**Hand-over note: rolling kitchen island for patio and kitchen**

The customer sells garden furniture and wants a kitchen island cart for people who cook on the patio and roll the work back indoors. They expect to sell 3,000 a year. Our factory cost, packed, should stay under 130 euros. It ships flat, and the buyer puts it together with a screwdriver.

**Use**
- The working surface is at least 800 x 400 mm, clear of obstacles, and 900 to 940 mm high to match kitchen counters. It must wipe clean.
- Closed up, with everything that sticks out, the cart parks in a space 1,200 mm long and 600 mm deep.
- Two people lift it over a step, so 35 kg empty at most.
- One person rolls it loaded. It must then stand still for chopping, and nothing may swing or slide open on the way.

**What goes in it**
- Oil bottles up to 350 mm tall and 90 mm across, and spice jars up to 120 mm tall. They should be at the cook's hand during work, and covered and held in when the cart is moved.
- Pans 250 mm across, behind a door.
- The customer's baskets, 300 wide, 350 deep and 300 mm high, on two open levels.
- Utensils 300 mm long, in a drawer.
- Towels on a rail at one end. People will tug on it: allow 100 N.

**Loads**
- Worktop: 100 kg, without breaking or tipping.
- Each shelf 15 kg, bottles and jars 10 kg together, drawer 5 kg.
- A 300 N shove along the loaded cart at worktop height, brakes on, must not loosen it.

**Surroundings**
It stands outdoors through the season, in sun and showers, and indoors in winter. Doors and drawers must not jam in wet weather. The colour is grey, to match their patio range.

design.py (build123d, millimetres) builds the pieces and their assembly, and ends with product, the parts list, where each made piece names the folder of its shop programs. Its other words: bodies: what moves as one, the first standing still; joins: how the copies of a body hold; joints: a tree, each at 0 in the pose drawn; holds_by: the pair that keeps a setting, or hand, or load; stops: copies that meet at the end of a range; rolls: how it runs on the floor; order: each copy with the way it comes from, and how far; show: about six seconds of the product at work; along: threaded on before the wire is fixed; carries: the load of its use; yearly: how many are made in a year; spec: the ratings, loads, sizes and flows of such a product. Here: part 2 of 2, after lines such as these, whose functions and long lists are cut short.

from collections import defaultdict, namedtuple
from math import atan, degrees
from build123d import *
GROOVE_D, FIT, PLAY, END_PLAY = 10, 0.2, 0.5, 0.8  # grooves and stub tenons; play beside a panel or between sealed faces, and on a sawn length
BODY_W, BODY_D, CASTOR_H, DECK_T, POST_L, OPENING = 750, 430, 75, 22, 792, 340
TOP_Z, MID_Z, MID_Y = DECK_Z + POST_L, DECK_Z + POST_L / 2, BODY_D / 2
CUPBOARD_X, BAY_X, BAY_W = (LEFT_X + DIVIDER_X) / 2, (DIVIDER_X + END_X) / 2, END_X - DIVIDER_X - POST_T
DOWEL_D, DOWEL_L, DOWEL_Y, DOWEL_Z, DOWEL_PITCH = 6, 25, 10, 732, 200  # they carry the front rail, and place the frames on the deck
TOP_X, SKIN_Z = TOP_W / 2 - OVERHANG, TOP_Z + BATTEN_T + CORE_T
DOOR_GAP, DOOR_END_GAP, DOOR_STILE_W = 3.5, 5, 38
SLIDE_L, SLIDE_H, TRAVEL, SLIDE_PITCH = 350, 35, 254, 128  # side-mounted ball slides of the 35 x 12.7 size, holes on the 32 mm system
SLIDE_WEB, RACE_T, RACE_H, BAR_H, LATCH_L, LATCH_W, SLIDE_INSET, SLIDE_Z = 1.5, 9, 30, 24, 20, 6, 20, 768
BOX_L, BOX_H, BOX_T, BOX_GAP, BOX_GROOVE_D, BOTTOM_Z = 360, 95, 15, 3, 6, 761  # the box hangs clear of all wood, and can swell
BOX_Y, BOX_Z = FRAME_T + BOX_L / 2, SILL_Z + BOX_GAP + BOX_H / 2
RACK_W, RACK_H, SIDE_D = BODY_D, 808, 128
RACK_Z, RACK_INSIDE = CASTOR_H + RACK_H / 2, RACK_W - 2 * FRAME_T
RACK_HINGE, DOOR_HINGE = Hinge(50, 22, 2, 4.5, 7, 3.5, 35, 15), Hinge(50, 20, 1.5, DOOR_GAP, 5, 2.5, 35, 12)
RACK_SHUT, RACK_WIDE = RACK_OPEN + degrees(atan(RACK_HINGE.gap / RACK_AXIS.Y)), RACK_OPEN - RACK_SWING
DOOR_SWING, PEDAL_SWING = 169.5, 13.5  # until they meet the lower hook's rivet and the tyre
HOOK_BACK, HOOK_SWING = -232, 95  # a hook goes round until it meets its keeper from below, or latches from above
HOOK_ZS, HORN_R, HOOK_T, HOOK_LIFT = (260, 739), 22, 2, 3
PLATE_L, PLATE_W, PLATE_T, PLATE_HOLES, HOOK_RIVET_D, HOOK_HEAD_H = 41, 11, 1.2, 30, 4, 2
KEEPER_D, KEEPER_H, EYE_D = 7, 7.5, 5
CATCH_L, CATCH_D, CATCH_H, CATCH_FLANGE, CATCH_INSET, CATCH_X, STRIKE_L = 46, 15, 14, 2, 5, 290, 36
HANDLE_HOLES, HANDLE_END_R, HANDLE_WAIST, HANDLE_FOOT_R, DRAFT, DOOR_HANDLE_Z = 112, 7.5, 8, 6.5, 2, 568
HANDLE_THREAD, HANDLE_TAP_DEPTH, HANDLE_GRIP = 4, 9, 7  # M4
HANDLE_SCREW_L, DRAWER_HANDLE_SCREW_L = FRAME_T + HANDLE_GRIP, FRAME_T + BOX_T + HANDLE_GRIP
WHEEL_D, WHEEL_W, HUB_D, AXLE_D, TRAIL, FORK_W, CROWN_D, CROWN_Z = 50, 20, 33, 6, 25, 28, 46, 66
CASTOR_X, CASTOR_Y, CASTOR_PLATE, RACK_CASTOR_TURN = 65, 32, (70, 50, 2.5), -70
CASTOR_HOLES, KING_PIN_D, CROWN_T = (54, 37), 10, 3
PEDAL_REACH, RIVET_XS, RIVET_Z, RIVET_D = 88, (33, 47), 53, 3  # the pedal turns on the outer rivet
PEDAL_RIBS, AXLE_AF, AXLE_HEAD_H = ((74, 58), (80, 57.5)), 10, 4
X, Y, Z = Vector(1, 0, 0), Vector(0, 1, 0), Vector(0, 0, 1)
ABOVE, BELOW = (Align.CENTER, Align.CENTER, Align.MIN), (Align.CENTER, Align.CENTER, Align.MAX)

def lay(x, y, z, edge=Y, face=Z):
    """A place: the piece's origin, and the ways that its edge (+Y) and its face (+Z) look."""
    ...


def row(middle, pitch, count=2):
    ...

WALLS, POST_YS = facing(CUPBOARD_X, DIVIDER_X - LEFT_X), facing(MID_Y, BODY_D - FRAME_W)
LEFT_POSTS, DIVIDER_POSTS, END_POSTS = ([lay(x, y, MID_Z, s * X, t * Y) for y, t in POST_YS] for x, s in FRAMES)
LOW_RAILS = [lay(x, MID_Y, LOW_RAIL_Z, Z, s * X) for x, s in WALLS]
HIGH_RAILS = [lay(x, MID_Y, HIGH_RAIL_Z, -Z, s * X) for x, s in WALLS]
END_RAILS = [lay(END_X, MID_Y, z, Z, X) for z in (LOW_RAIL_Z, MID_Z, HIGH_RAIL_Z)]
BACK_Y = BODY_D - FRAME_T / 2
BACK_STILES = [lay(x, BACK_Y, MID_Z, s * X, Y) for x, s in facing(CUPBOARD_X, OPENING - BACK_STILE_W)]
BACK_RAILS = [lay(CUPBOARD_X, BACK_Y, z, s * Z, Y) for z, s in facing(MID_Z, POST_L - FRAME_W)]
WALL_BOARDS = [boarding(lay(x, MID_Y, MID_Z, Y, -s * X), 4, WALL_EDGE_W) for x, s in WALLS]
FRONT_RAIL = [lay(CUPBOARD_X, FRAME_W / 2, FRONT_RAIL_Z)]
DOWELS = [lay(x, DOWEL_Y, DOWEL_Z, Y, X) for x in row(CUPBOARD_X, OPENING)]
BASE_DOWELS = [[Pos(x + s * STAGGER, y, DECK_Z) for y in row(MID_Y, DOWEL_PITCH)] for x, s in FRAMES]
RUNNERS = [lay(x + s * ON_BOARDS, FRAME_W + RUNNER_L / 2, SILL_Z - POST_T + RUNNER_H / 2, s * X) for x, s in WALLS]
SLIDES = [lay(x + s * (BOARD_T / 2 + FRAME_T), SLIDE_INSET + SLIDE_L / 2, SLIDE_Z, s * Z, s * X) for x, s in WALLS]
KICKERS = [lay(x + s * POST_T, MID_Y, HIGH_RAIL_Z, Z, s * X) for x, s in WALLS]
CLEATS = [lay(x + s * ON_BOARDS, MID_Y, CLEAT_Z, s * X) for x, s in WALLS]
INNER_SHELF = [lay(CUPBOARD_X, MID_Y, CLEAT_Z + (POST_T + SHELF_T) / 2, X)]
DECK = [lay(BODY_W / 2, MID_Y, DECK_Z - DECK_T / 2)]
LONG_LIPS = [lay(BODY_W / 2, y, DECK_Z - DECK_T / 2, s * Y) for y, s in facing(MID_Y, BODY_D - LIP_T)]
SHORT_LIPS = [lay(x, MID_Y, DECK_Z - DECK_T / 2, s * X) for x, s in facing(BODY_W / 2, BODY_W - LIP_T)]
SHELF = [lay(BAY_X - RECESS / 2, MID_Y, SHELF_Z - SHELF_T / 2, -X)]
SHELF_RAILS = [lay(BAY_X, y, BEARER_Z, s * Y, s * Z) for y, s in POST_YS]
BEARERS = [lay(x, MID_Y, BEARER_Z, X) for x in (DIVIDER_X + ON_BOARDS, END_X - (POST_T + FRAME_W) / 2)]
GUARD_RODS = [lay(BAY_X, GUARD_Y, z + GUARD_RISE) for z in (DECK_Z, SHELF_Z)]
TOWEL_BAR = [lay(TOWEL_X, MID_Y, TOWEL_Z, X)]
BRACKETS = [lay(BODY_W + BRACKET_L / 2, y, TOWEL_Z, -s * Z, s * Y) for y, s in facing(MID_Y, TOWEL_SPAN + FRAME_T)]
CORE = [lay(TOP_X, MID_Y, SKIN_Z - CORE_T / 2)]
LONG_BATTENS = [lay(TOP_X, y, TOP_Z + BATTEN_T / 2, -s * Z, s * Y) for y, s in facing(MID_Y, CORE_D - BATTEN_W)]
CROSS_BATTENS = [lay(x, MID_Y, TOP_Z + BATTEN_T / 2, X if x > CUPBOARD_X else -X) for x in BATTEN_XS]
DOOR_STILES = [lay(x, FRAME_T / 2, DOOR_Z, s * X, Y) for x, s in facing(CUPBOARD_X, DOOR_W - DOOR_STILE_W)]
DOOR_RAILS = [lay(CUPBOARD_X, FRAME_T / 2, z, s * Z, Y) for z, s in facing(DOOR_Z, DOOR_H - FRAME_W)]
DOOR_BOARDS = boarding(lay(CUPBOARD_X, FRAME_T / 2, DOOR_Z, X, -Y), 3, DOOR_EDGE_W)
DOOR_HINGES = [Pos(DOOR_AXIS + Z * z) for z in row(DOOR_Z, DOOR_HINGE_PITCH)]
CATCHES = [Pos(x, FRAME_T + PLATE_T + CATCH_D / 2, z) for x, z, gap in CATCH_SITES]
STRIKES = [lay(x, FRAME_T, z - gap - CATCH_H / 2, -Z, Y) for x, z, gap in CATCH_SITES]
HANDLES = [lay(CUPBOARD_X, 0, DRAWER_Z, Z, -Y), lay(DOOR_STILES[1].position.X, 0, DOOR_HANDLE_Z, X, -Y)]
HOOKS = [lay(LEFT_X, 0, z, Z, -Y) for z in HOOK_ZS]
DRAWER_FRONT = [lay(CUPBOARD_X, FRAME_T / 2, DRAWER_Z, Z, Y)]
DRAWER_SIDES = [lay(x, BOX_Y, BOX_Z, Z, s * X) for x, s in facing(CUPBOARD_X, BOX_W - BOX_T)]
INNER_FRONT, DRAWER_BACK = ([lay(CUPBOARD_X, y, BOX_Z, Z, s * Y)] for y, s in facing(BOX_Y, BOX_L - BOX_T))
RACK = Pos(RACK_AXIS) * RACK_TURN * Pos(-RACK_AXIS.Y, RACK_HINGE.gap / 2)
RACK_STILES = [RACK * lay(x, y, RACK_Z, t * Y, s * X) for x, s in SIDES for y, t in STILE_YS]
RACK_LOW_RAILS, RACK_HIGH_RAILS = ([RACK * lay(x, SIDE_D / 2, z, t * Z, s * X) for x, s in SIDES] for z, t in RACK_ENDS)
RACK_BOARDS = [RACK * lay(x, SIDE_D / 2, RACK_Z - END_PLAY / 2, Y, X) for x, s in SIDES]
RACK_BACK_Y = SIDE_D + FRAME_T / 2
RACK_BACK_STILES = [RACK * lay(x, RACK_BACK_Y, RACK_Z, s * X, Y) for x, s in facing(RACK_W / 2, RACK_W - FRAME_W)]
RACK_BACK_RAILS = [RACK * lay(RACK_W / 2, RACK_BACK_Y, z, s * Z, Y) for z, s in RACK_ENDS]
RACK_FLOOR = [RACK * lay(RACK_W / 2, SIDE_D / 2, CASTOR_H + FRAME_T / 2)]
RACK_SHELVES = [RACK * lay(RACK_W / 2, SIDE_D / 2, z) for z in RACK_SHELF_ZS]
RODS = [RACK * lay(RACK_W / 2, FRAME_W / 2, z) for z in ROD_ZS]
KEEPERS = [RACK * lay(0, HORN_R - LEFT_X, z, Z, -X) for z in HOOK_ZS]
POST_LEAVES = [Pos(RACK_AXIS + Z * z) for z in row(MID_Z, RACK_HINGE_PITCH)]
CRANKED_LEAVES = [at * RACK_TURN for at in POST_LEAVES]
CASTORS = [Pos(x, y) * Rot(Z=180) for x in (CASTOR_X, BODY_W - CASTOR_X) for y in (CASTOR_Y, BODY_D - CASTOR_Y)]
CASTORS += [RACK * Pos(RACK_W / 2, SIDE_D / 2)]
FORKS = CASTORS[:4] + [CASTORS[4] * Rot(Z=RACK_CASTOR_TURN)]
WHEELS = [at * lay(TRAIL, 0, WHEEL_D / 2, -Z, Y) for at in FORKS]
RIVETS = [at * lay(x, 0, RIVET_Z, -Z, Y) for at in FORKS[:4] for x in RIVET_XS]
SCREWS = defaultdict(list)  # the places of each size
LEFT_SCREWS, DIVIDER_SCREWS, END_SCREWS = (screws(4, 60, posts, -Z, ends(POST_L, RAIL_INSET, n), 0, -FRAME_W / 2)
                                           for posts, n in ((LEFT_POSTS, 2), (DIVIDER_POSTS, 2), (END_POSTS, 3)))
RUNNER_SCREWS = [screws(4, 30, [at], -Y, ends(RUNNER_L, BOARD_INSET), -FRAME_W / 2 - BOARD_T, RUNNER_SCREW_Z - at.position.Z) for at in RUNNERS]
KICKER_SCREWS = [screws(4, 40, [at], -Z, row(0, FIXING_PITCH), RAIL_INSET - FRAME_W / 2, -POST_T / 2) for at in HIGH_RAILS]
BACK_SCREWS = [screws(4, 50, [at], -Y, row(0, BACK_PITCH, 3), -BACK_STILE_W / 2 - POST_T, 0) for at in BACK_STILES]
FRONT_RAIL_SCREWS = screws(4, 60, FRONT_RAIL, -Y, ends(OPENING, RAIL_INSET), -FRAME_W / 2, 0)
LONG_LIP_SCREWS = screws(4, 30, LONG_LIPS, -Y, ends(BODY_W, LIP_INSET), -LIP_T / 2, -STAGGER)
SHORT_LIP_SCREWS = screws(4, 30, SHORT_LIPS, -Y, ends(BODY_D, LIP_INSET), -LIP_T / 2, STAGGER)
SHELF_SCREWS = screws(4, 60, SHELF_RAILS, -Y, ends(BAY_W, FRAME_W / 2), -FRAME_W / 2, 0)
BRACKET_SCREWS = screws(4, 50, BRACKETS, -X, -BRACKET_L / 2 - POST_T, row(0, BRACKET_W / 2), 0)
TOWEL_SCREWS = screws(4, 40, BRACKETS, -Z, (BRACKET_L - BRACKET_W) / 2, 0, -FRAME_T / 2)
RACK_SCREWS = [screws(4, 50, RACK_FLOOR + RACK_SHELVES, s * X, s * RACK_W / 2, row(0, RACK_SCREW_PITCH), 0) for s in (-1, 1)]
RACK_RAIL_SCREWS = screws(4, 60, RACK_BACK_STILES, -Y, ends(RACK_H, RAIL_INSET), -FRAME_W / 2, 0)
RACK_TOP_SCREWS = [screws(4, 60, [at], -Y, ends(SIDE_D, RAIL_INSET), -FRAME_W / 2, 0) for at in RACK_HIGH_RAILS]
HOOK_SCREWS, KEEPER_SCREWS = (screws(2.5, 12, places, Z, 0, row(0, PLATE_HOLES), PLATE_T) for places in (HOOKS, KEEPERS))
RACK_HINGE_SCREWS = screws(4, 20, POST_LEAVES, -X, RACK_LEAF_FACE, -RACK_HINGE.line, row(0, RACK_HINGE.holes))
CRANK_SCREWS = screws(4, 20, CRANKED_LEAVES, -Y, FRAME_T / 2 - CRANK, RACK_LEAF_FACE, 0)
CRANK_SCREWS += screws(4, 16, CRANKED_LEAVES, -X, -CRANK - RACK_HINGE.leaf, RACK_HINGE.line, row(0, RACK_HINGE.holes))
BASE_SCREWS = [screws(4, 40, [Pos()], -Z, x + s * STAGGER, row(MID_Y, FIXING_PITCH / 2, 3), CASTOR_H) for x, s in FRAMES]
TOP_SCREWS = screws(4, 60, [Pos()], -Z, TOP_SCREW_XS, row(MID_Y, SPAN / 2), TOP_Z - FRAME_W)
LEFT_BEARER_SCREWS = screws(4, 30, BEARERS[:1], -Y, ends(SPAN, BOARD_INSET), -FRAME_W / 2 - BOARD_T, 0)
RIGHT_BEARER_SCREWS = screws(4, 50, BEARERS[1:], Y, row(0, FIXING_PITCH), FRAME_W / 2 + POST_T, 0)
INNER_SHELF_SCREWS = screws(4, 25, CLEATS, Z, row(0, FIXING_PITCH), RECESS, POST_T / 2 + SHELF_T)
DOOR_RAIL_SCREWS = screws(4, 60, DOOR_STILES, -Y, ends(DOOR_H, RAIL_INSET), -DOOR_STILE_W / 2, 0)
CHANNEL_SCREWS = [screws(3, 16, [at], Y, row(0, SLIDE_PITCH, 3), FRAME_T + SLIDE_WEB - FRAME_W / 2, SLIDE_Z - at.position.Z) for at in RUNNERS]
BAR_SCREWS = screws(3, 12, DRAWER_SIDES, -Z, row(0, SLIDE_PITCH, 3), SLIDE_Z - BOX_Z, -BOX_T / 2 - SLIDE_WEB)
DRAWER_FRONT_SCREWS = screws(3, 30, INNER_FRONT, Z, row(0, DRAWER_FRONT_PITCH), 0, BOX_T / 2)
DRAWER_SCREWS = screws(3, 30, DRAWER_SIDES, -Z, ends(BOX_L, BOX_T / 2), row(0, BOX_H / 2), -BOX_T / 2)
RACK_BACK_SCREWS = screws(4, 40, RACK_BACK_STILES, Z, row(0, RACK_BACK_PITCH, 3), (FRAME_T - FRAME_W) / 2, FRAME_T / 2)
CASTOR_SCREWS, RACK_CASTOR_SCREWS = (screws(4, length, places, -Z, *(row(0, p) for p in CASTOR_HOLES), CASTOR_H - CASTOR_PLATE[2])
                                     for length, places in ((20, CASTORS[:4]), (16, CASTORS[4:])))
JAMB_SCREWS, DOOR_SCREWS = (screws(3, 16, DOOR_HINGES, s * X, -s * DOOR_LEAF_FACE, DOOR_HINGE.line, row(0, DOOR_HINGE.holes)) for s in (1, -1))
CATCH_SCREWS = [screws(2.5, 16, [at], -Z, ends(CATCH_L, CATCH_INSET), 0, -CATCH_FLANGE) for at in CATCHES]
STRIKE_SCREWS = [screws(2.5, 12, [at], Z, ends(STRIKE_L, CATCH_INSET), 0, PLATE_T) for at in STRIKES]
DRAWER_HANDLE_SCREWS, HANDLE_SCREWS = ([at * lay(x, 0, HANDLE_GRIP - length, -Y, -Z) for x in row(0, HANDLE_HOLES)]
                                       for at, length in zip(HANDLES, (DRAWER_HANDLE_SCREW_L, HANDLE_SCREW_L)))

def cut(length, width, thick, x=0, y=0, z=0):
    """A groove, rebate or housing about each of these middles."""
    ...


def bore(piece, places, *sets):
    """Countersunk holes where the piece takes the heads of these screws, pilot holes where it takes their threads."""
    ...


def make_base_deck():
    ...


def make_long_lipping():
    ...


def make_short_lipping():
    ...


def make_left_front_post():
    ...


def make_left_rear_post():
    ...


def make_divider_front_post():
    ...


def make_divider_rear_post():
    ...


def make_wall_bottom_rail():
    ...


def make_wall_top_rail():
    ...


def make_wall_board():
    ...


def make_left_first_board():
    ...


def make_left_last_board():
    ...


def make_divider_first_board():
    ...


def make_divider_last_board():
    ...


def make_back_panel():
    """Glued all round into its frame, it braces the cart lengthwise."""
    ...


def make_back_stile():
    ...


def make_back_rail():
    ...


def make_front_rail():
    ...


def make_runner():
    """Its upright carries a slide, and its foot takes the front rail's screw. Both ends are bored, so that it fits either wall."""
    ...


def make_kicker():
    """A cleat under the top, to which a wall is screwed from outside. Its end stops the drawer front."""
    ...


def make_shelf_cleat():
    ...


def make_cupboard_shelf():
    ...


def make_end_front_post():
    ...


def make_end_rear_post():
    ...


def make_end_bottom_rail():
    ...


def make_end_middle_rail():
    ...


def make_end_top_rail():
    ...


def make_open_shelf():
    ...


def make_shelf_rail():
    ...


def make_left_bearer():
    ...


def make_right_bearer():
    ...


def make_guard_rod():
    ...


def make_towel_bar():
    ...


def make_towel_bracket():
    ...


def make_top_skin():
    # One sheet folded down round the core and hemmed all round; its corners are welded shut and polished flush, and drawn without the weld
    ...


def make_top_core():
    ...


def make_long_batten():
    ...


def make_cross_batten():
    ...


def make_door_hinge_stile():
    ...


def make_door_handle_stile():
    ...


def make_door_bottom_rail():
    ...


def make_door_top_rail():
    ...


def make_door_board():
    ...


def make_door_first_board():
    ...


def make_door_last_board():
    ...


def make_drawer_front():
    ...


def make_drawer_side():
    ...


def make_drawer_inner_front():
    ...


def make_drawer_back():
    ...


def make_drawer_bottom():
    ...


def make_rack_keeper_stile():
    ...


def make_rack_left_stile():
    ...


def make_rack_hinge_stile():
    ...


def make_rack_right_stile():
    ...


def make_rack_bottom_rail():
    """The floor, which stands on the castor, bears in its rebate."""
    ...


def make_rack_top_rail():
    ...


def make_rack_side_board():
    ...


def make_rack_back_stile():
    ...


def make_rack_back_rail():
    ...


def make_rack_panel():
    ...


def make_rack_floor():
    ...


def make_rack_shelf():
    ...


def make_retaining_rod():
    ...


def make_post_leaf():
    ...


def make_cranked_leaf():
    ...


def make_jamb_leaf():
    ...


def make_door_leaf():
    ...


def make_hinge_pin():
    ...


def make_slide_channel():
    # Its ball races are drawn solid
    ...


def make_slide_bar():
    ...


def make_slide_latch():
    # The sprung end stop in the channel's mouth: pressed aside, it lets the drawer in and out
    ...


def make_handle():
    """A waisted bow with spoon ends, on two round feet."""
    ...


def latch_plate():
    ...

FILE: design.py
def make_hook_plate():
    """With the shoulder rivet that pinches the hook. Its head stands above the hook, and keeps the open door off it."""
    with BuildPart() as p:
        latch_plate()
        Cylinder(HOOK_RIVET_D, HOOK_LIFT, align=ABOVE)
        Cylinder(HOOK_RIVET_D / 2, HOOK_LIFT + HOOK_T, align=ABOVE)
        with Locations((0, 0, HOOK_LIFT + HOOK_T)):
            Cylinder(3.2, HOOK_HEAD_H, align=ABOVE)
        fillet(p.edges().sort_by(Axis.Z)[-1], 1.2)
        bore(p, HOOKS[:1], HOOK_SCREWS)
    return p.part


def make_hook():
    """A bowed arm with a thumb pad. Its horn is an arc about the rivet."""
    with BuildPart() as p:
        with BuildSketch(Plane.XY.offset(HOOK_LIFT)):
            Circle(PLATE_W / 2)
            SlotArc(Edge.make_three_point_arc((2, 0), (8.2, 14), (-1, 34)), 3.6)
            SlotArc(Edge.make_circle(HORN_R, start_angle=70, end_angle=125), 2.2)
            with Locations((-2, 33.5)):
                Ellipse(5.5, 4.2)
            Circle(HOOK_RIVET_D / 2 + 0.05, mode=Mode.SUBTRACT)
        extrude(amount=HOOK_T)
    return p.part


def make_keeper():
    """A post with an eye for the horn."""
    with BuildPart() as p:
        latch_plate()
        Cylinder(KEEPER_D / 2, KEEPER_H, align=ABOVE)
        fillet(p.edges().sort_by(Axis.Z)[-1], 2)
        with Locations(lay(0, 0, HOOK_LIFT + HOOK_T / 2, Z, Y)):
            Hole(EYE_D / 2)
        bore(p, KEEPERS[:1], KEEPER_SCREWS)
    return p.part


def make_magnetic_catch():
    # It is set against its plate in slots, which are drawn as round holes
    with BuildPart() as p:
        Box(CATCH_L, CATCH_D, CATCH_FLANGE, align=BELOW)
        Box(CATCH_L - 20, CATCH_D, CATCH_H, align=BELOW)
        bore(p, CATCHES[:1], CATCH_SCREWS[0])
    return p.part


def make_strike_plate():
    with BuildPart() as p:
        Box(STRIKE_L, CATCH_H, PLATE_T, align=ABOVE)
        bore(p, STRIKES[:1], STRIKE_SCREWS[0])
    return p.part


def make_castor_plate():
    """Mounting plate, ball race and king pin."""
    with BuildPart() as p:
        with BuildSketch(Plane.XY.offset(CASTOR_H)):
            RectangleRounded(*CASTOR_PLATE[:2], 6)
        extrude(amount=-CASTOR_PLATE[2])
        with Locations((0, 0, CROWN_Z)):
            Cone(CROWN_D / 2 - 4, CROWN_D / 2, CASTOR_H - CROWN_Z, align=ABOVE)
            Cylinder(KING_PIN_D / 2 - 0.05, CROWN_T + FIT, align=BELOW)
        with Locations((0, 0, CROWN_Z - CROWN_T - FIT)):
            Cylinder(KING_PIN_D / 2 + 3, 2, align=BELOW)
        bore(p, CASTORS[:1], CASTOR_SCREWS)
    return p.part


def fork(nose, rivets=()):
    """A round crown that runs down into two legs, which reach to nose behind the swivel."""
    with BuildPart() as p:
        with Locations((0, 0, CROWN_Z)):
            Cone(FORK_W / 2 - 2, CROWN_D / 2, 30, align=BELOW)
            Box(nose, FORK_W, CROWN_Z, align=(Align.MIN, Align.CENTER, Align.MAX))
        with BuildSketch(Plane.XZ) as side:
            Polygon((-CROWN_D / 2 - 1, CROWN_Z), (-CROWN_D / 2 - 1, CROWN_Z - 5), (TRAIL - 6, 15), (TRAIL + 9, 15),
                    (TRAIL + 9, 38), (nose, 48), (nose, CROWN_Z - 4), (CROWN_D / 2 + 1, CROWN_Z), align=None)
            fillet(side.vertices().group_by(Axis.Y)[0], 9)
        extrude(amount=CROWN_D, both=True, mode=Mode.INTERSECT)
        with Locations((-KING_PIN_D, 0, CROWN_Z - CROWN_T)):
            Box(PEDAL_REACH, WHEEL_W + 2 * PLAY, CROWN_Z, align=(Align.MIN, Align.CENTER, Align.MAX), mode=Mode.SUBTRACT)
        Hole(KING_PIN_D / 2)
        for x, z, d in [(TRAIL, WHEEL_D / 2, AXLE_D)] + [(x, RIVET_Z, RIVET_D) for x in rivets]:
            with Locations(lay(x, 0, z, Z, Y)):
                Hole(d / 2)
    return p.part


def make_braked_fork():
    return fork(RIVET_XS[1] + 5, RIVET_XS)


def make_plain_fork():
    return fork(TRAIL + 10)


def make_brake_pedal():
    # Trodden down, its shoe presses on the tyre. The toggle that keeps it there is inside the castor
    with BuildPart() as p:
        with BuildSketch(Plane.XZ):
            Polygon((42, 49), (50, 42), (54, 41), (57, 48), (64, 50), (66, 54), (PEDAL_REACH, 54), (PEDAL_REACH, 57), (66, 59), (42, 61), align=None)
            with Locations((51.5, 40.5)):
                Circle(2.5)
            with Locations((RIVET_XS[1], RIVET_Z)):
                Circle(RIVET_D / 2 + 0.05, mode=Mode.SUBTRACT)
        extrude(amount=WHEEL_W / 2 + PLAY, both=True)
        fillet(p.edges().filter_by(Axis.Z).group_by(Axis.X)[-1], 7)
        with BuildSketch(Plane.XZ), Locations(*PEDAL_RIBS):
            Circle(1.5)
        extrude(amount=WHEEL_W / 2 - 2, both=True)
    return p.part


def make_tyre():
    with BuildPart() as p:
        Cylinder(WHEEL_D / 2, WHEEL_W)
        fillet(p.edges().filter_by(GeomType.CIRCLE), 5)
        Hole(HUB_D / 2)
    return p.part


def make_wheel_hub():
    with BuildPart() as p:
        Cylinder(HUB_D / 2, WHEEL_W + PLAY)
        Hole(AXLE_D / 2 + 0.05)
    return p.part


def make_axle():
    """A hexagon bolt with its nut."""
    with BuildPart() as p:
        with BuildSketch():
            RegularPolygon(AXLE_AF / 2, 6, major_radius=False)
        extrude(amount=FORK_W / 2 + AXLE_HEAD_H, both=True)
        Cylinder(AXLE_AF, FORK_W, mode=Mode.SUBTRACT)
        with Locations((0, 0, FORK_W / 2)):
            Cylinder(AXLE_D / 2, FORK_W + 1.5 * AXLE_HEAD_H, align=BELOW)
    return p.part


def make_brake_rivet():
    with BuildPart() as p:
        Cylinder(0.8 * RIVET_D, FORK_W + 2)
        fillet(p.edges().filter_by(GeomType.CIRCLE), 0.5)
        Cylinder(RIVET_D, FORK_W, mode=Mode.SUBTRACT)
        Cylinder(RIVET_D / 2, FORK_W)
    return p.part


def make_dowel():
    with BuildPart() as p:
        Cylinder(DOWEL_D / 2 - 0.03, DOWEL_L)
        chamfer(p.edges().filter_by(GeomType.CIRCLE), 1)
    return p.part


def cross_recess(d, z):
    cut(d, d / 5, d / 1.5, z=z)
    cut(d / 5, d, d / 1.5, z=z)


def make_screw(d, length):
    with BuildPart() as p:
        with BuildSketch(Plane.XZ):
            Polygon((0, 0), (0, -length), (d / 25, -length), (d / 2, 1.2 * d - length), (d / 2, -d / 2), (d, 0), align=None)
        revolve()
        cross_recess(d, 0)
    return p.part


def make_handle_screw(length=HANDLE_SCREW_L):
    with BuildPart() as p:
        Cylinder(4, 3.1, align=ABOVE)  # ISO 7045 pan head
        fillet(p.edges().sort_by(Axis.Z)[-1], 1.6)
        Cylinder(HANDLE_THREAD / 2, length, align=BELOW)
        cross_recess(HANDLE_THREAD, 3.1)
    return p.part


def copies(piece, places):
    return [at * piece for at in places]


if __name__ == "__main__":
    assembly = Compound(children=[
        *copies(make_base_deck(), DECK),  # Base deck
        *copies(make_long_lipping(), LONG_LIPS),  # Long lipping
        *copies(make_short_lipping(), SHORT_LIPS),  # Short lipping
        LEFT_POSTS[0] * make_left_front_post(),  # Left front post-1
        LEFT_POSTS[1] * make_left_rear_post(),  # Left rear post-1
        DIVIDER_POSTS[0] * make_divider_front_post(),  # Divider front post-1
        DIVIDER_POSTS[1] * make_divider_rear_post(),  # Divider rear post-1
        *copies(make_wall_bottom_rail(), LOW_RAILS),  # Wall bottom rail
        *copies(make_wall_top_rail(), HIGH_RAILS),  # Wall top rail
        *copies(make_wall_board(), [at for wall in WALL_BOARDS for at in wall[1:-1]]),  # Wall board
        WALL_BOARDS[0][0] * make_left_first_board(),  # Left first board-1
        WALL_BOARDS[0][-1] * make_left_last_board(),  # Left last board-1
        WALL_BOARDS[1][0] * make_divider_first_board(),  # Divider first board-1
        WALL_BOARDS[1][-1] * make_divider_last_board(),  # Divider last board-1
        lay(CUPBOARD_X, BACK_Y, MID_Z - END_PLAY / 2, X, Y) * make_back_panel(),  # Back panel-1
        *copies(make_back_stile(), BACK_STILES),  # Back stile
        *copies(make_back_rail(), BACK_RAILS),  # Back rail
        *copies(make_front_rail(), FRONT_RAIL),  # Front rail
        *copies(make_dowel(), sum(BASE_DOWELS, DOWELS)),  # Dowel
        *copies(make_runner(), RUNNERS),  # Runner
        *copies(make_kicker(), KICKERS),  # Kicker
        *copies(make_shelf_cleat(), CLEATS),  # Shelf cleat
        *copies(make_cupboard_shelf(), INNER_SHELF),  # Cupboard shelf
        END_POSTS[0] * make_end_front_post(),  # End front post-1
        END_POSTS[1] * make_end_rear_post(),  # End rear post-1
        END_RAILS[0] * make_end_bottom_rail(),  # End bottom rail-1
        END_RAILS[1] * make_end_middle_rail(),  # End middle rail-1
        END_RAILS[2] * make_end_top_rail(),  # End top rail-1
        *copies(make_open_shelf(), SHELF),  # Open shelf
        *copies(make_shelf_rail(), SHELF_RAILS),  # Shelf rail
        BEARERS[0] * make_left_bearer(),  # Left bearer-1
        BEARERS[1] * make_right_bearer(),  # Right bearer-1
        *copies(make_guard_rod(), GUARD_RODS),  # Guard rod
        *copies(make_towel_bracket(), BRACKETS),  # Towel bracket
        *copies(make_towel_bar(), TOWEL_BAR),  # Towel bar
        Pos(TOP_X, MID_Y, SKIN_Z) * make_top_skin(),  # Top skin-1
        *copies(make_top_core(), CORE),  # Top core
        *copies(make_long_batten(), LONG_BATTENS),  # Long batten
        *copies(make_cross_batten(), CROSS_BATTENS),  # Cross batten
        DOOR_STILES[0] * make_door_hinge_stile(),  # Door hinge stile-1
        DOOR_STILES[1] * make_door_handle_stile(),  # Door handle stile-1
        DOOR_RAILS[0] * make_door_bottom_rail(),  # Door bottom rail-1
        DOOR_RAILS[1] * make_door_top_rail(),  # Door top rail-1
        DOOR_BOARDS[0] * make_door_first_board(),  # Door first board-1
        *copies(make_door_board(), DOOR_BOARDS[1:-1]),  # Door board
        DOOR_BOARDS[-1] * make_door_last_board(),  # Door last board-1
        *copies(make_drawer_front(), DRAWER_FRONT),  # Drawer front
        *copies(make_drawer_side(), DRAWER_SIDES),  # Drawer side
        *copies(make_drawer_inner_front(), INNER_FRONT),  # Drawer inner front
        *copies(make_drawer_back(), DRAWER_BACK),  # Drawer back
        lay(CUPBOARD_X, BOX_Y, BOTTOM_Z - FIT / 2, X) * make_drawer_bottom(),  # Drawer bottom-1
        RACK_STILES[0] * make_rack_keeper_stile(),  # Rack keeper stile-1
        RACK_STILES[1] * make_rack_left_stile(),  # Rack left stile-1
        RACK_STILES[2] * make_rack_hinge_stile(),  # Rack hinge stile-1
        RACK_STILES[3] * make_rack_right_stile(),  # Rack right stile-1
        *copies(make_rack_bottom_rail(), RACK_LOW_RAILS),  # Rack bottom rail
        *copies(make_rack_top_rail(), RACK_HIGH_RAILS),  # Rack top rail
        *copies(make_rack_side_board(), RACK_BOARDS),  # Rack side board
        *copies(make_rack_back_stile(), RACK_BACK_STILES),  # Rack back stile
        *copies(make_rack_back_rail(), RACK_BACK_RAILS),  # Rack back rail
        RACK * lay(RACK_W / 2, RACK_BACK_Y, RACK_Z - END_PLAY / 2, X, Y) * make_rack_panel(),  # Rack panel-1
        *copies(make_rack_floor(), RACK_FLOOR),  # Rack floor
        *copies(make_rack_shelf(), RACK_SHELVES),  # Rack shelf
        *copies(make_retaining_rod(), RODS),  # Retaining rod
        *copies(make_post_leaf(), POST_LEAVES),  # Post leaf

        *copies(make_cranked_leaf(), CRANKED_LEAVES),  # Cranked leaf

        *copies(make_jamb_leaf(), DOOR_HINGES),  # Jamb leaf
        *copies(make_door_leaf(), DOOR_HINGES),  # Door leaf
        *copies(make_hinge_pin(), DOOR_HINGES),  # Hinge pin
        *copies(make_slide_channel(), SLIDES),  # Slide channel
        *copies(make_slide_bar(), SLIDES),  # Slide bar
        *copies(make_slide_latch(), SLIDES),  # Slide latch
        *copies(make_handle(), HANDLES),  # Handle
        *copies(make_hook_plate(), HOOKS),  # Hook plate
        *copies(make_hook(), HOOKS),  # Hook
        *copies(make_keeper(), KEEPERS),  # Keeper
        *copies(make_magnetic_catch(), CATCHES),  # Magnetic catch
        *copies(make_strike_plate(), STRIKES),  # Strike plate
        *copies(make_castor_plate(), CASTORS),  # Castor plate
        *copies(make_braked_fork(), FORKS[:4]),  # Braked fork
        FORKS[4] * make_plain_fork(),  # Plain fork-1
        *copies(make_brake_pedal(), FORKS[:4]),  # Brake pedal
        *copies(make_brake_rivet(), RIVETS),  # Brake rivet
        *copies(make_axle(), WHEELS),  # Axle
        *copies(make_wheel_hub(), WHEELS),  # Wheel hub
        *copies(make_tyre(), WHEELS),  # Tyre
        *copies(make_handle_screw(), HANDLE_SCREWS),  # Handle screw
        *copies(make_handle_screw(DRAWER_HANDLE_SCREW_L), DRAWER_HANDLE_SCREWS),  # Drawer handle screw
        *copies(make_screw(4, 60), SCREWS[4, 60]),  # Screw 4x60
        *copies(make_screw(4, 50), SCREWS[4, 50]),  # Screw 4x50
        *copies(make_screw(4, 40), SCREWS[4, 40]),  # Screw 4x40
        *copies(make_screw(4, 30), SCREWS[4, 30]),  # Screw 4x30
        *copies(make_screw(4, 25), SCREWS[4, 25]),  # Screw 4x25
        *copies(make_screw(4, 20), SCREWS[4, 20]),  # Screw 4x20
        *copies(make_screw(4, 16), SCREWS[4, 16]),  # Screw 4x16
        *copies(make_screw(3, 30), SCREWS[3, 30]),  # Screw 3x30
        *copies(make_screw(3, 16), SCREWS[3, 16]),  # Screw 3x16
        *copies(make_screw(3, 12), SCREWS[3, 12]),  # Screw 3x12
        *copies(make_screw(2.5, 16), SCREWS[2.5, 16]),  # Screw 2.5x16
        *copies(make_screw(2.5, 12), SCREWS[2.5, 12]),  # Screw 2.5x12
    ])


# ---------------------------------------------------------------- order of assembly
def put(way, travel, *names):
    """One step for each copy, group or list of copies, all coming the same way."""
    return [{"put": n if isinstance(n, list) else [n], "from": way, "travel": travel} for n in names]


def drive(*sets, then=()):
    """One step for each screw; then: the rest of its way out of a tight place."""
    return [{"put": [s.name], "path": [s.at.z_axis.direction * (s.length + 5), *then]} for s in sum(sets, [])]


def each(name, numbers):
    return [f"{name}-{n}" for n in numbers]


def wall_steps(name, k, frame_screws):
    n, inward = k + 1, WALLS[k][1] * X
    boards = [f"{name} first board-1", *each("Wall board", range(4 * k + 1, 4 * k + 5)), f"{name} last board-1"]
    return (put(Y, BODY_D, f"{name} front post-1", f"Wall bottom rail-{n}", f"Wall top rail-{n}", *boards, f"Shelf cleat-{n}", f"{name} rear post-1")
            + drive(frame_screws) + put(inward, 50, f"Runner-{n}") + drive(RUNNER_SCREWS[k]) + put(inward, 50, [f"Slide channel-{n}", f"Slide latch-{n}"]) + drive(CHANNEL_SCREWS[k])
            + put(-Z, 30, *FRAME_DOWELS[k]))


def members(group):
    return [m for step in GROUPS[group] for n in step["put"] for m in (members(n[1:]) if n[0] == "@" else [n])]


FRAME_DOWELS = [each("Dowel", (n, n + 1)) for n in (3, 5, 7)]
FORK_BODIES = [[f"Braked fork-{n}", f"Axle-{n}", *each("Brake rivet", (2 * n - 1, 2 * n))] for n in range(1, 5)] + [["Plain fork-1", "Axle-5"]]
CASTOR_UNITS = [[f"Castor plate-{n}", *body, f"Wheel hub-{n}", f"Tyre-{n}"] + [f"Brake pedal-{n}"] * (n < 5) for n, body in enumerate(FORK_BODIES, 1)]
RACK_X, RACK_Y = RACK.x_axis.direction, RACK.y_axis.direction
GROUPS = {
    "left wall": wall_steps("Left", 0, LEFT_SCREWS) + put(X, 50, "Jamb leaf-1", "Jamb leaf-2") + drive(JAMB_SCREWS),
    "divider": wall_steps("Divider", 1, DIVIDER_SCREWS),
    "back": put(X, OPENING, "Back stile-1", "Back rail-1", "Back rail-2", "Back panel-1", "Back stile-2"),
    "shelf": put(Y, 50, "Shelf rail-1", "Left bearer-1", "Right bearer-1", "Shelf rail-2") + drive(SHELF_SCREWS) + put(Z, 20, "Open shelf-1"),
    "towel rail": put(Y, 30, "Towel bracket-1", "Towel bar-1", "Towel bracket-2") + drive(TOWEL_SCREWS),
    "end frame": put(Y, 30, "End front post-1", "End bottom rail-1", "End middle rail-1", "End top rail-1", "End rear post-1") + drive(END_SCREWS)
    + put(-Z, 30, *FRAME_DOWELS[2]),
    "base": put(Z, 30, "Base deck-1") + put(-Y, 20, "Long lipping-1") + put(Y, 20, "Long lipping-2") + put(-X, 20, "Short lipping-1") + put(X, 20, "Short lipping-2")
    + drive(LONG_LIP_SCREWS, SHORT_LIP_SCREWS),
    "top": put(Y, 30, "Long batten-1", *each("Cross batten", (1, 2, 3, 4)), "Long batten-2") + put(Z, 50, "Top core-1", "Top skin-1")
    + put(-Z, 40, "Kicker-1", "Kicker-2") + drive(TOP_SCREWS[:4]) + put(-Z, 40, "Magnetic catch-2") + drive(CATCH_SCREWS[1]),
    "door": put(X, OPENING, "Door hinge stile-1", "Door bottom rail-1", "Door top rail-1", "Door first board-1", *each("Door board", (1, 2, 3)), "Door last board-1", "Door handle stile-1")
    + drive(DOOR_RAIL_SCREWS) + put(-X, 20, "Door leaf-1", "Door leaf-2") + drive(DOOR_SCREWS) + put(Y, 20, "Strike plate-1") + drive(STRIKE_SCREWS[0])
    + put(-Y, 20, "Handle-2") + put(Y, 40, each("Handle screw", (1, 2))),
    "drawer box": put(X, OPENING, "Drawer side-1", "Drawer inner front-1", "Drawer back-1", "Drawer bottom-1", "Drawer side-2") + drive(DRAWER_SCREWS),
    "drawer": put(X, OPENING, "@drawer box")
    + put(-X, 20, "Slide bar-1") + put(X, 20, "Slide bar-2") + drive(BAR_SCREWS) + put(-Y, 20, "Drawer front-1") + drive(DRAWER_FRONT_SCREWS)
    + put(-Y, 20, "Handle-1") + put(Y, 50, each("Drawer handle screw", (1, 2))) + put(Y, 20, "Strike plate-2") + drive(STRIKE_SCREWS[1]),
    "free side": put(Z, RACK_H, "Rack bottom rail-1", "Rack keeper stile-1", "Rack left stile-1", "Rack side board-1", "Rack top rail-1") + drive(RACK_TOP_SCREWS[0]),
    "hinge side": put(Z, RACK_H, "Rack bottom rail-2", "Rack hinge stile-1", "Rack right stile-1", "Rack side board-2", "Rack top rail-2") + drive(RACK_TOP_SCREWS[1]),
    "rack back": put(RACK_X, RACK_W, "Rack back stile-1", "Rack back rail-1", "Rack back rail-2", "Rack panel-1", "Rack back stile-2") + drive(RACK_RAIL_SCREWS),
    "rack": put(RACK_X, 30, "@free side", "Rack floor-1", "Rack shelf-1", "Rack shelf-2") + drive(RACK_SCREWS[0])
    + put(RACK_X, 30, each("Retaining rod", (1, 2, 3)), "@hinge side") + drive(RACK_SCREWS[1]) + put(RACK_Y, 30, "@rack back") + drive(RACK_BACK_SCREWS)
    + put(-Z, 30, CASTOR_UNITS[4]) + drive(RACK_CASTOR_SCREWS) + put(-RACK_X, 20, "Keeper-1", "Keeper-2") + drive(KEEPER_SCREWS),
}
ROUND_THE_POST = [-X * 50, -Y * BODY_D]
ORDER = [
    *({"group": name, "steps": steps} for name, steps in GROUPS.items()),
    # The body is built upside down on its top, so that the base's and the castors' screws are driven from above
    {"put": ["@top"]},
    *put(-X, 200, "@left wall"), *drive(KICKER_SCREWS[0]),
    *put(Y, 50, "@back"), *drive(BACK_SCREWS[0]),
    *put(X, BODY_D, "Dowel-1", "Front rail-1", "Dowel-2", "@divider"), *drive(KICKER_SCREWS[1], BACK_SCREWS[1], FRONT_RAIL_SCREWS),
    *put(-Y, 50, "Magnetic catch-1"), *drive(CATCH_SCREWS[0]),
    *put(X, 30, "@shelf"), *drive(LEFT_BEARER_SCREWS, then=ROUND_THE_POST),
    *put(X, 50, ["Guard rod-1", "Guard rod-2"], "@end frame"), *drive(RIGHT_BEARER_SCREWS), *drive(TOP_SCREWS[4:], then=ROUND_THE_POST),
    *put(X, 30, "@towel rail"), *drive(BRACKET_SCREWS),
    *put(-Z, 30, "@base"), *drive(*BASE_SCREWS),
    *put(-Z, 30, *CASTOR_UNITS[:4]),
    *drive(CASTOR_SCREWS[::2], then=[Y * 20, -Z * CASTOR_H]), *drive(CASTOR_SCREWS[1::2], then=[-Y * 20, -Z * CASTOR_H]),
    # It is turned onto its wheels
    *put(-Y, BODY_D, "Cupboard shelf-1"), *drive(INNER_SHELF_SCREWS),
    *put(-RACK_X, 200, "@rack"), *put(-X - Y, 40, *([f"Post leaf-{n}", f"Cranked leaf-{n}"] for n in (1, 2))), *drive(RACK_HINGE_SCREWS, CRANK_SCREWS),
    {"put": ["@door"], "path": [X * (DOOR_GAP - PLAY), -Y * 50]}, {"put": ["Hinge pin-1", "Hinge pin-2"], "path": [Z * (DOOR_HINGE.length + 1), -Y * 30]},
    *put(-Y, 30, *([f"Hook plate-{n}", f"Hook-{n}"] for n in (1, 2))), *drive(HOOK_SCREWS),
    {"put": ["@drawer"], "from": -Y, "travel": BODY_D, "aside": {name: Z * (LATCH_W + PLAY) for name in each("Slide latch", (1, 2))}},
]

# ---------------------------------------------------------------- the product
FIR = """Long lipping, Short lipping, Left front post, Left rear post, Divider front post, Divider rear post, Wall bottom rail,
    Wall top rail, Wall board, Left first board, Left last board, Divider first board, Divider last board,
    Back stile, Back rail, Front rail, Runner, Kicker, Shelf cleat, End front post, End rear post,
    End bottom rail, End middle rail, End top rail, Shelf rail, Left bearer, Right bearer, Guard rod, Towel bracket, Towel bar,
    Long batten, Cross batten, Door hinge stile, Door handle stile, Door bottom rail, Door top rail, Door first board,
    Door board, Door last board, Drawer front, Drawer inner front, Drawer side, Drawer back, Rack keeper stile, Rack left stile,
    Rack hinge stile, Rack right stile, Rack bottom rail, Rack top rail, Rack side board, Rack back stile, Rack back rail, Rack floor, Rack shelf"""
PLYWOOD = "Base deck, Back panel, Cupboard shelf, Open shelf, Top core, Drawer bottom, Rack panel"
GREY, CASTOR, SLIDE = "#73767a paint", "swivel castor 50 mm, plate 70 x 50", f"ball-bearing drawer slide {SLIDE_H} x {SLIDE_L}, detachable"
PUSH, SHUTTING_ROLL = 300, RACK_SHUT * RACK_W / WHEEL_D
GLUED = [  # each of the first to each of the second, with waterproof glue; under the skin it is an elastic one
    (["Base deck-1"], ["Long lipping-1", "Long lipping-2", "Short lipping-1", "Short lipping-2"]),
    (["Left front post-1", "Left rear post-1"], ["Wall bottom rail-1", "Wall top rail-1", "Shelf cleat-1"]),
    (["Divider front post-1", "Divider rear post-1"], ["Wall bottom rail-2", "Wall top rail-2", "Shelf cleat-2"]),
    (["End front post-1", "End rear post-1"], ["End bottom rail-1", "End middle rail-1", "End top rail-1"]),
    *(([rail_name], dowels) for rail_name, dowels in zip(("Wall bottom rail-1", "Wall bottom rail-2", "End bottom rail-1"), FRAME_DOWELS)),
    (["Back stile-1", "Back stile-2", "Back panel-1"], ["Back rail-1", "Back rail-2"]),
    (["Back stile-1", "Back stile-2"], ["Back panel-1"]),
    (["Open shelf-1"], ["Shelf rail-1", "Shelf rail-2", "Left bearer-1", "Right bearer-1"]),
    (["Long batten-1", "Long batten-2"], each("Cross batten", (1, 2, 3, 4))),
    (["Top core-1"], ["Top skin-1", "Long batten-1", "Long batten-2", *each("Cross batten", (1, 2, 3, 4))]),
    (["Door hinge stile-1", "Door handle stile-1"], ["Door bottom rail-1", "Door top rail-1"]),
    (["Drawer side-1", "Drawer side-2"], ["Drawer inner front-1", "Drawer back-1"]),
    (["Rack bottom rail-1", "Rack top rail-1"], ["Rack keeper stile-1", "Rack left stile-1"]),
    (["Rack bottom rail-2", "Rack top rail-2"], ["Rack hinge stile-1", "Rack right stile-1"]),
    (["Rack back stile-1", "Rack back stile-2"], ["Rack back rail-1", "Rack back rail-2"]),
    # A board has only a dab of glue at the middle of each end, and swells freely to both sides
    (["Wall bottom rail-1", "Wall top rail-1"], each("Wall board", (1, 2, 3, 4))),
    (["Wall bottom rail-2", "Wall top rail-2"], each("Wall board", (5, 6, 7, 8))),
    (["Door bottom rail-1", "Door top rail-1"], ["Door first board-1", *each("Door board", (1, 2, 3)), "Door last board-1"]),
    *(([f"Rack bottom rail-{n}", f"Rack top rail-{n}"], [f"Rack side board-{n}"]) for n in (1, 2)),
]


def made(names, material, finish):
    return {n: {"folder": n.lower().replace(" ", "_"), "material": material, "finish": finish} for n in map(str.strip, names.split(","))}


def bought(names, unit, finish, material="steel DC01", **more):
    return {n: {"bought": unit, "material": material, "finish": finish, **more} for n in names.split(", ")}


def pivot(name, on, at, axis, **more):
    return {"name": name, "type": "hinge", "on": on, "moves": name, "at": at.position, "axis": axis, **more}


product = {
    "name": "Kitchen island cart with swing-out spice rack",
    "yearly": 3000,
    "pieces": {
        **made(FIR, "spruce", GREY),
        **made(PLYWOOD, "plywood", GREY),  # exterior grade
        **made("Top skin, Retaining rod", "stainless steel 304", "stainless steel"),
        **bought("Handle", f"bow pull, {HANDLE_HOLES} mm centres", "black paint", "zinc", threads=[
            {"male": False, "d": HANDLE_THREAD, "pitch": 0.7, "from": [x, 0, 0], "to": [x, 0, HANDLE_TAP_DEPTH]} for x in row(0, HANDLE_HOLES)]),
        **bought("Slide channel, Slide bar", SLIDE, "zinc steel", grams=140),
        **bought("Slide latch", SLIDE, "black plastic", "acetal (POM)"),
        **bought("Post leaf, Cranked leaf", "cranked butt hinge 50 mm for 18 mm doors", "stainless steel", "stainless steel 304"),
        **bought("Jamb leaf, Door leaf, Hinge pin", "loose-pin butt hinge 50 x 40", "stainless steel", "stainless steel 304"),
        **bought("Hook plate, Hook", "swing hook latch", "antique brass", "brass C260"),
        **bought("Keeper", "keeper for swing hook latch", "antique brass", "brass C260"),
        **bought("Magnetic catch", "magnetic cupboard catch 20 N", "black plastic", "ABS"),
        **bought("Strike plate", "strike plate for magnetic catch", "zinc steel"),
        **bought("Castor plate, Braked fork, Plain fork", CASTOR, "black paint", grams=75),  # pressings drawn solid
        **bought("Brake pedal", CASTOR, "black paint", grams=25),
        **bought("Axle, Brake rivet", CASTOR, "zinc steel"),
        **bought("Wheel hub", CASTOR, "white plastic", "PA6"),
        **bought("Tyre", CASTOR, "black plastic", "PVC"),
        **bought("Dowel", f"fluted dowel {DOWEL_D} x {DOWEL_L}", "beech", "beech"),
        **{name: {"bought": f"ISO7045 M{HANDLE_THREAD}x{length}", "finish": "stainless steel"}
           for name, length in (("Handle screw", HANDLE_SCREW_L), ("Drawer handle screw", DRAWER_HANDLE_SCREW_L))},
        **{f"Screw {d}x{length}": {"bought": f"WOOD {d}x{length}", "finish": "stainless steel"} for d, length in SCREWS},
    },
    "bodies": {
        "body": ["Base deck-1"],
        "rack": [n for n in members("rack") if n not in CASTOR_UNITS[4][1:]] + each("Cranked leaf", (1, 2)) + [s.name for s in CRANK_SCREWS],
        "door": members("door"),
        "drawer": members("drawer"),
        **{f"hook {n}": [f"Hook-{n}"] for n in (1, 2)},
        **{f"swivel {n}": body for n, body in enumerate(FORK_BODIES, 1)},
        **{f"wheel {n}": [f"Wheel hub-{n}", f"Tyre-{n}"] for n in range(1, 6)},
        **{f"brake {n}": [f"Brake pedal-{n}"] for n in range(1, 5)},
    },
    "joins": [[a, b, "glue"] for first, second in GLUED for a in first for b in second],

    "joints": [
        pivot("rack", "body", POST_LEAVES[0], Z, range=[RACK_WIDE, RACK_SHUT]),
        pivot("door", "body", DOOR_HINGES[0], -Z, range=[0, DOOR_SWING], holds_by=["Strike plate-1", "Magnetic catch-1"]),
        {"name": "drawer", "type": "slide", "on": "body", "moves": "drawer", "at": [CUPBOARD_X, BOX_Y, SLIDE_Z], "axis": -Y, "range": [0, TRAVEL],
         "holds_by": ["Strike plate-2", "Magnetic catch-2"]},
        # With the rack open a hook turns all round
        *(pivot(f"hook {n}", "body", at, -Y, range=[HOOK_BACK, HOOK_SWING], after={"rack": RACK_SHUT}, holds_by=[f"Hook-{n}", f"Hook plate-{n}"]) for n, at in enumerate(HOOKS, 1)),
        *(pivot(f"swivel {n}", "body" if n < 5 else "rack", at * Pos(Z=CROWN_Z), Z) for n, at in enumerate(FORKS, 1)),
        *(pivot(f"wheel {n}", f"swivel {n}", at, at.z_axis.direction) for n, at in enumerate(WHEELS, 1)),
        *(pivot(f"brake {n}", f"swivel {n}", at, at.z_axis.direction, range=[0, PEDAL_SWING], holds_by=[f"Brake pedal-{n}", f"Braked fork-{n}"]) for n, at in enumerate(RIVETS[1::2], 1)),
    ],
    "stops": [
        {"joint": "rack", "at": RACK_SHUT, "between": ["Rack keeper stile-1", "Left front post-1"]},
        {"joint": "rack", "at": RACK_WIDE, "between": ["Rack back stile-2", "Back rail-1"]},
        {"joint": "door", "at": 0, "between": ["Strike plate-1", "Magnetic catch-1"]},
        {"joint": "door", "at": DOOR_SWING, "between": ["Door hinge stile-1", "Hook plate-1"]},
        {"joint": "drawer", "at": 0, "between": ["Drawer front-1", "Kicker-1"]},
        {"joint": "drawer", "at": TRAVEL, "between": ["Slide bar-1", "Slide latch-1"]},
        *({"joint": f"hook {n}", "at": end, "between": [f"Hook-{n}", f"Keeper-{n}"]} for n in (1, 2) for end in (HOOK_BACK, HOOK_SWING)),
        *({"joint": f"brake {n}", "at": PEDAL_SWING, "between": [f"Brake pedal-{n}", f"Tyre-{n}"]} for n in range(1, 5)),
    ],
    "rolls": {"along": X, "wheels": [[f"wheel {n}", f"Tyre-{n}"] for n in range(1, 5)]},  # the fifth swivels into line and rolls too
    "order": ORDER,
    "show": [
        {"move": {"drawer": TRAVEL, "door": 90}, "seconds": 1.2},
        {"move": {"drawer": 0, "door": 0, "swivel 5": 90 - RACK_CASTOR_TURN}, "seconds": 1},
        {"move": {"rack": RACK_SHUT, "wheel 5": -SHUTTING_ROLL}, "seconds": 1.5},
        {"move": {"hook 1": HOOK_SWING, "hook 2": HOOK_SWING}, "seconds": 0.7},
        {"move": {"roll": PUSH, "wheel 5": -SHUTTING_ROLL - degrees(2 * PUSH / WHEEL_D)}, "seconds": 1.3},
        {"move": {f"brake {n}": PEDAL_SWING for n in range(1, 5)}, "seconds": 0.4},
    ],
    "carries": [
        {"on": ["Top skin-1"], "newtons": 1000},
        *({"on": [shelf], "newtons": 150} for shelf in ("Open shelf-1", "Cupboard shelf-1", "Base deck-1")),
        {"on": ["Rack floor-1", "Rack shelf-1", "Rack shelf-2"], "newtons": 100},
        {"on": ["Drawer bottom-1"], "newtons": 50},
    ],
    "spec": {"size": [None, None, 925]},
}
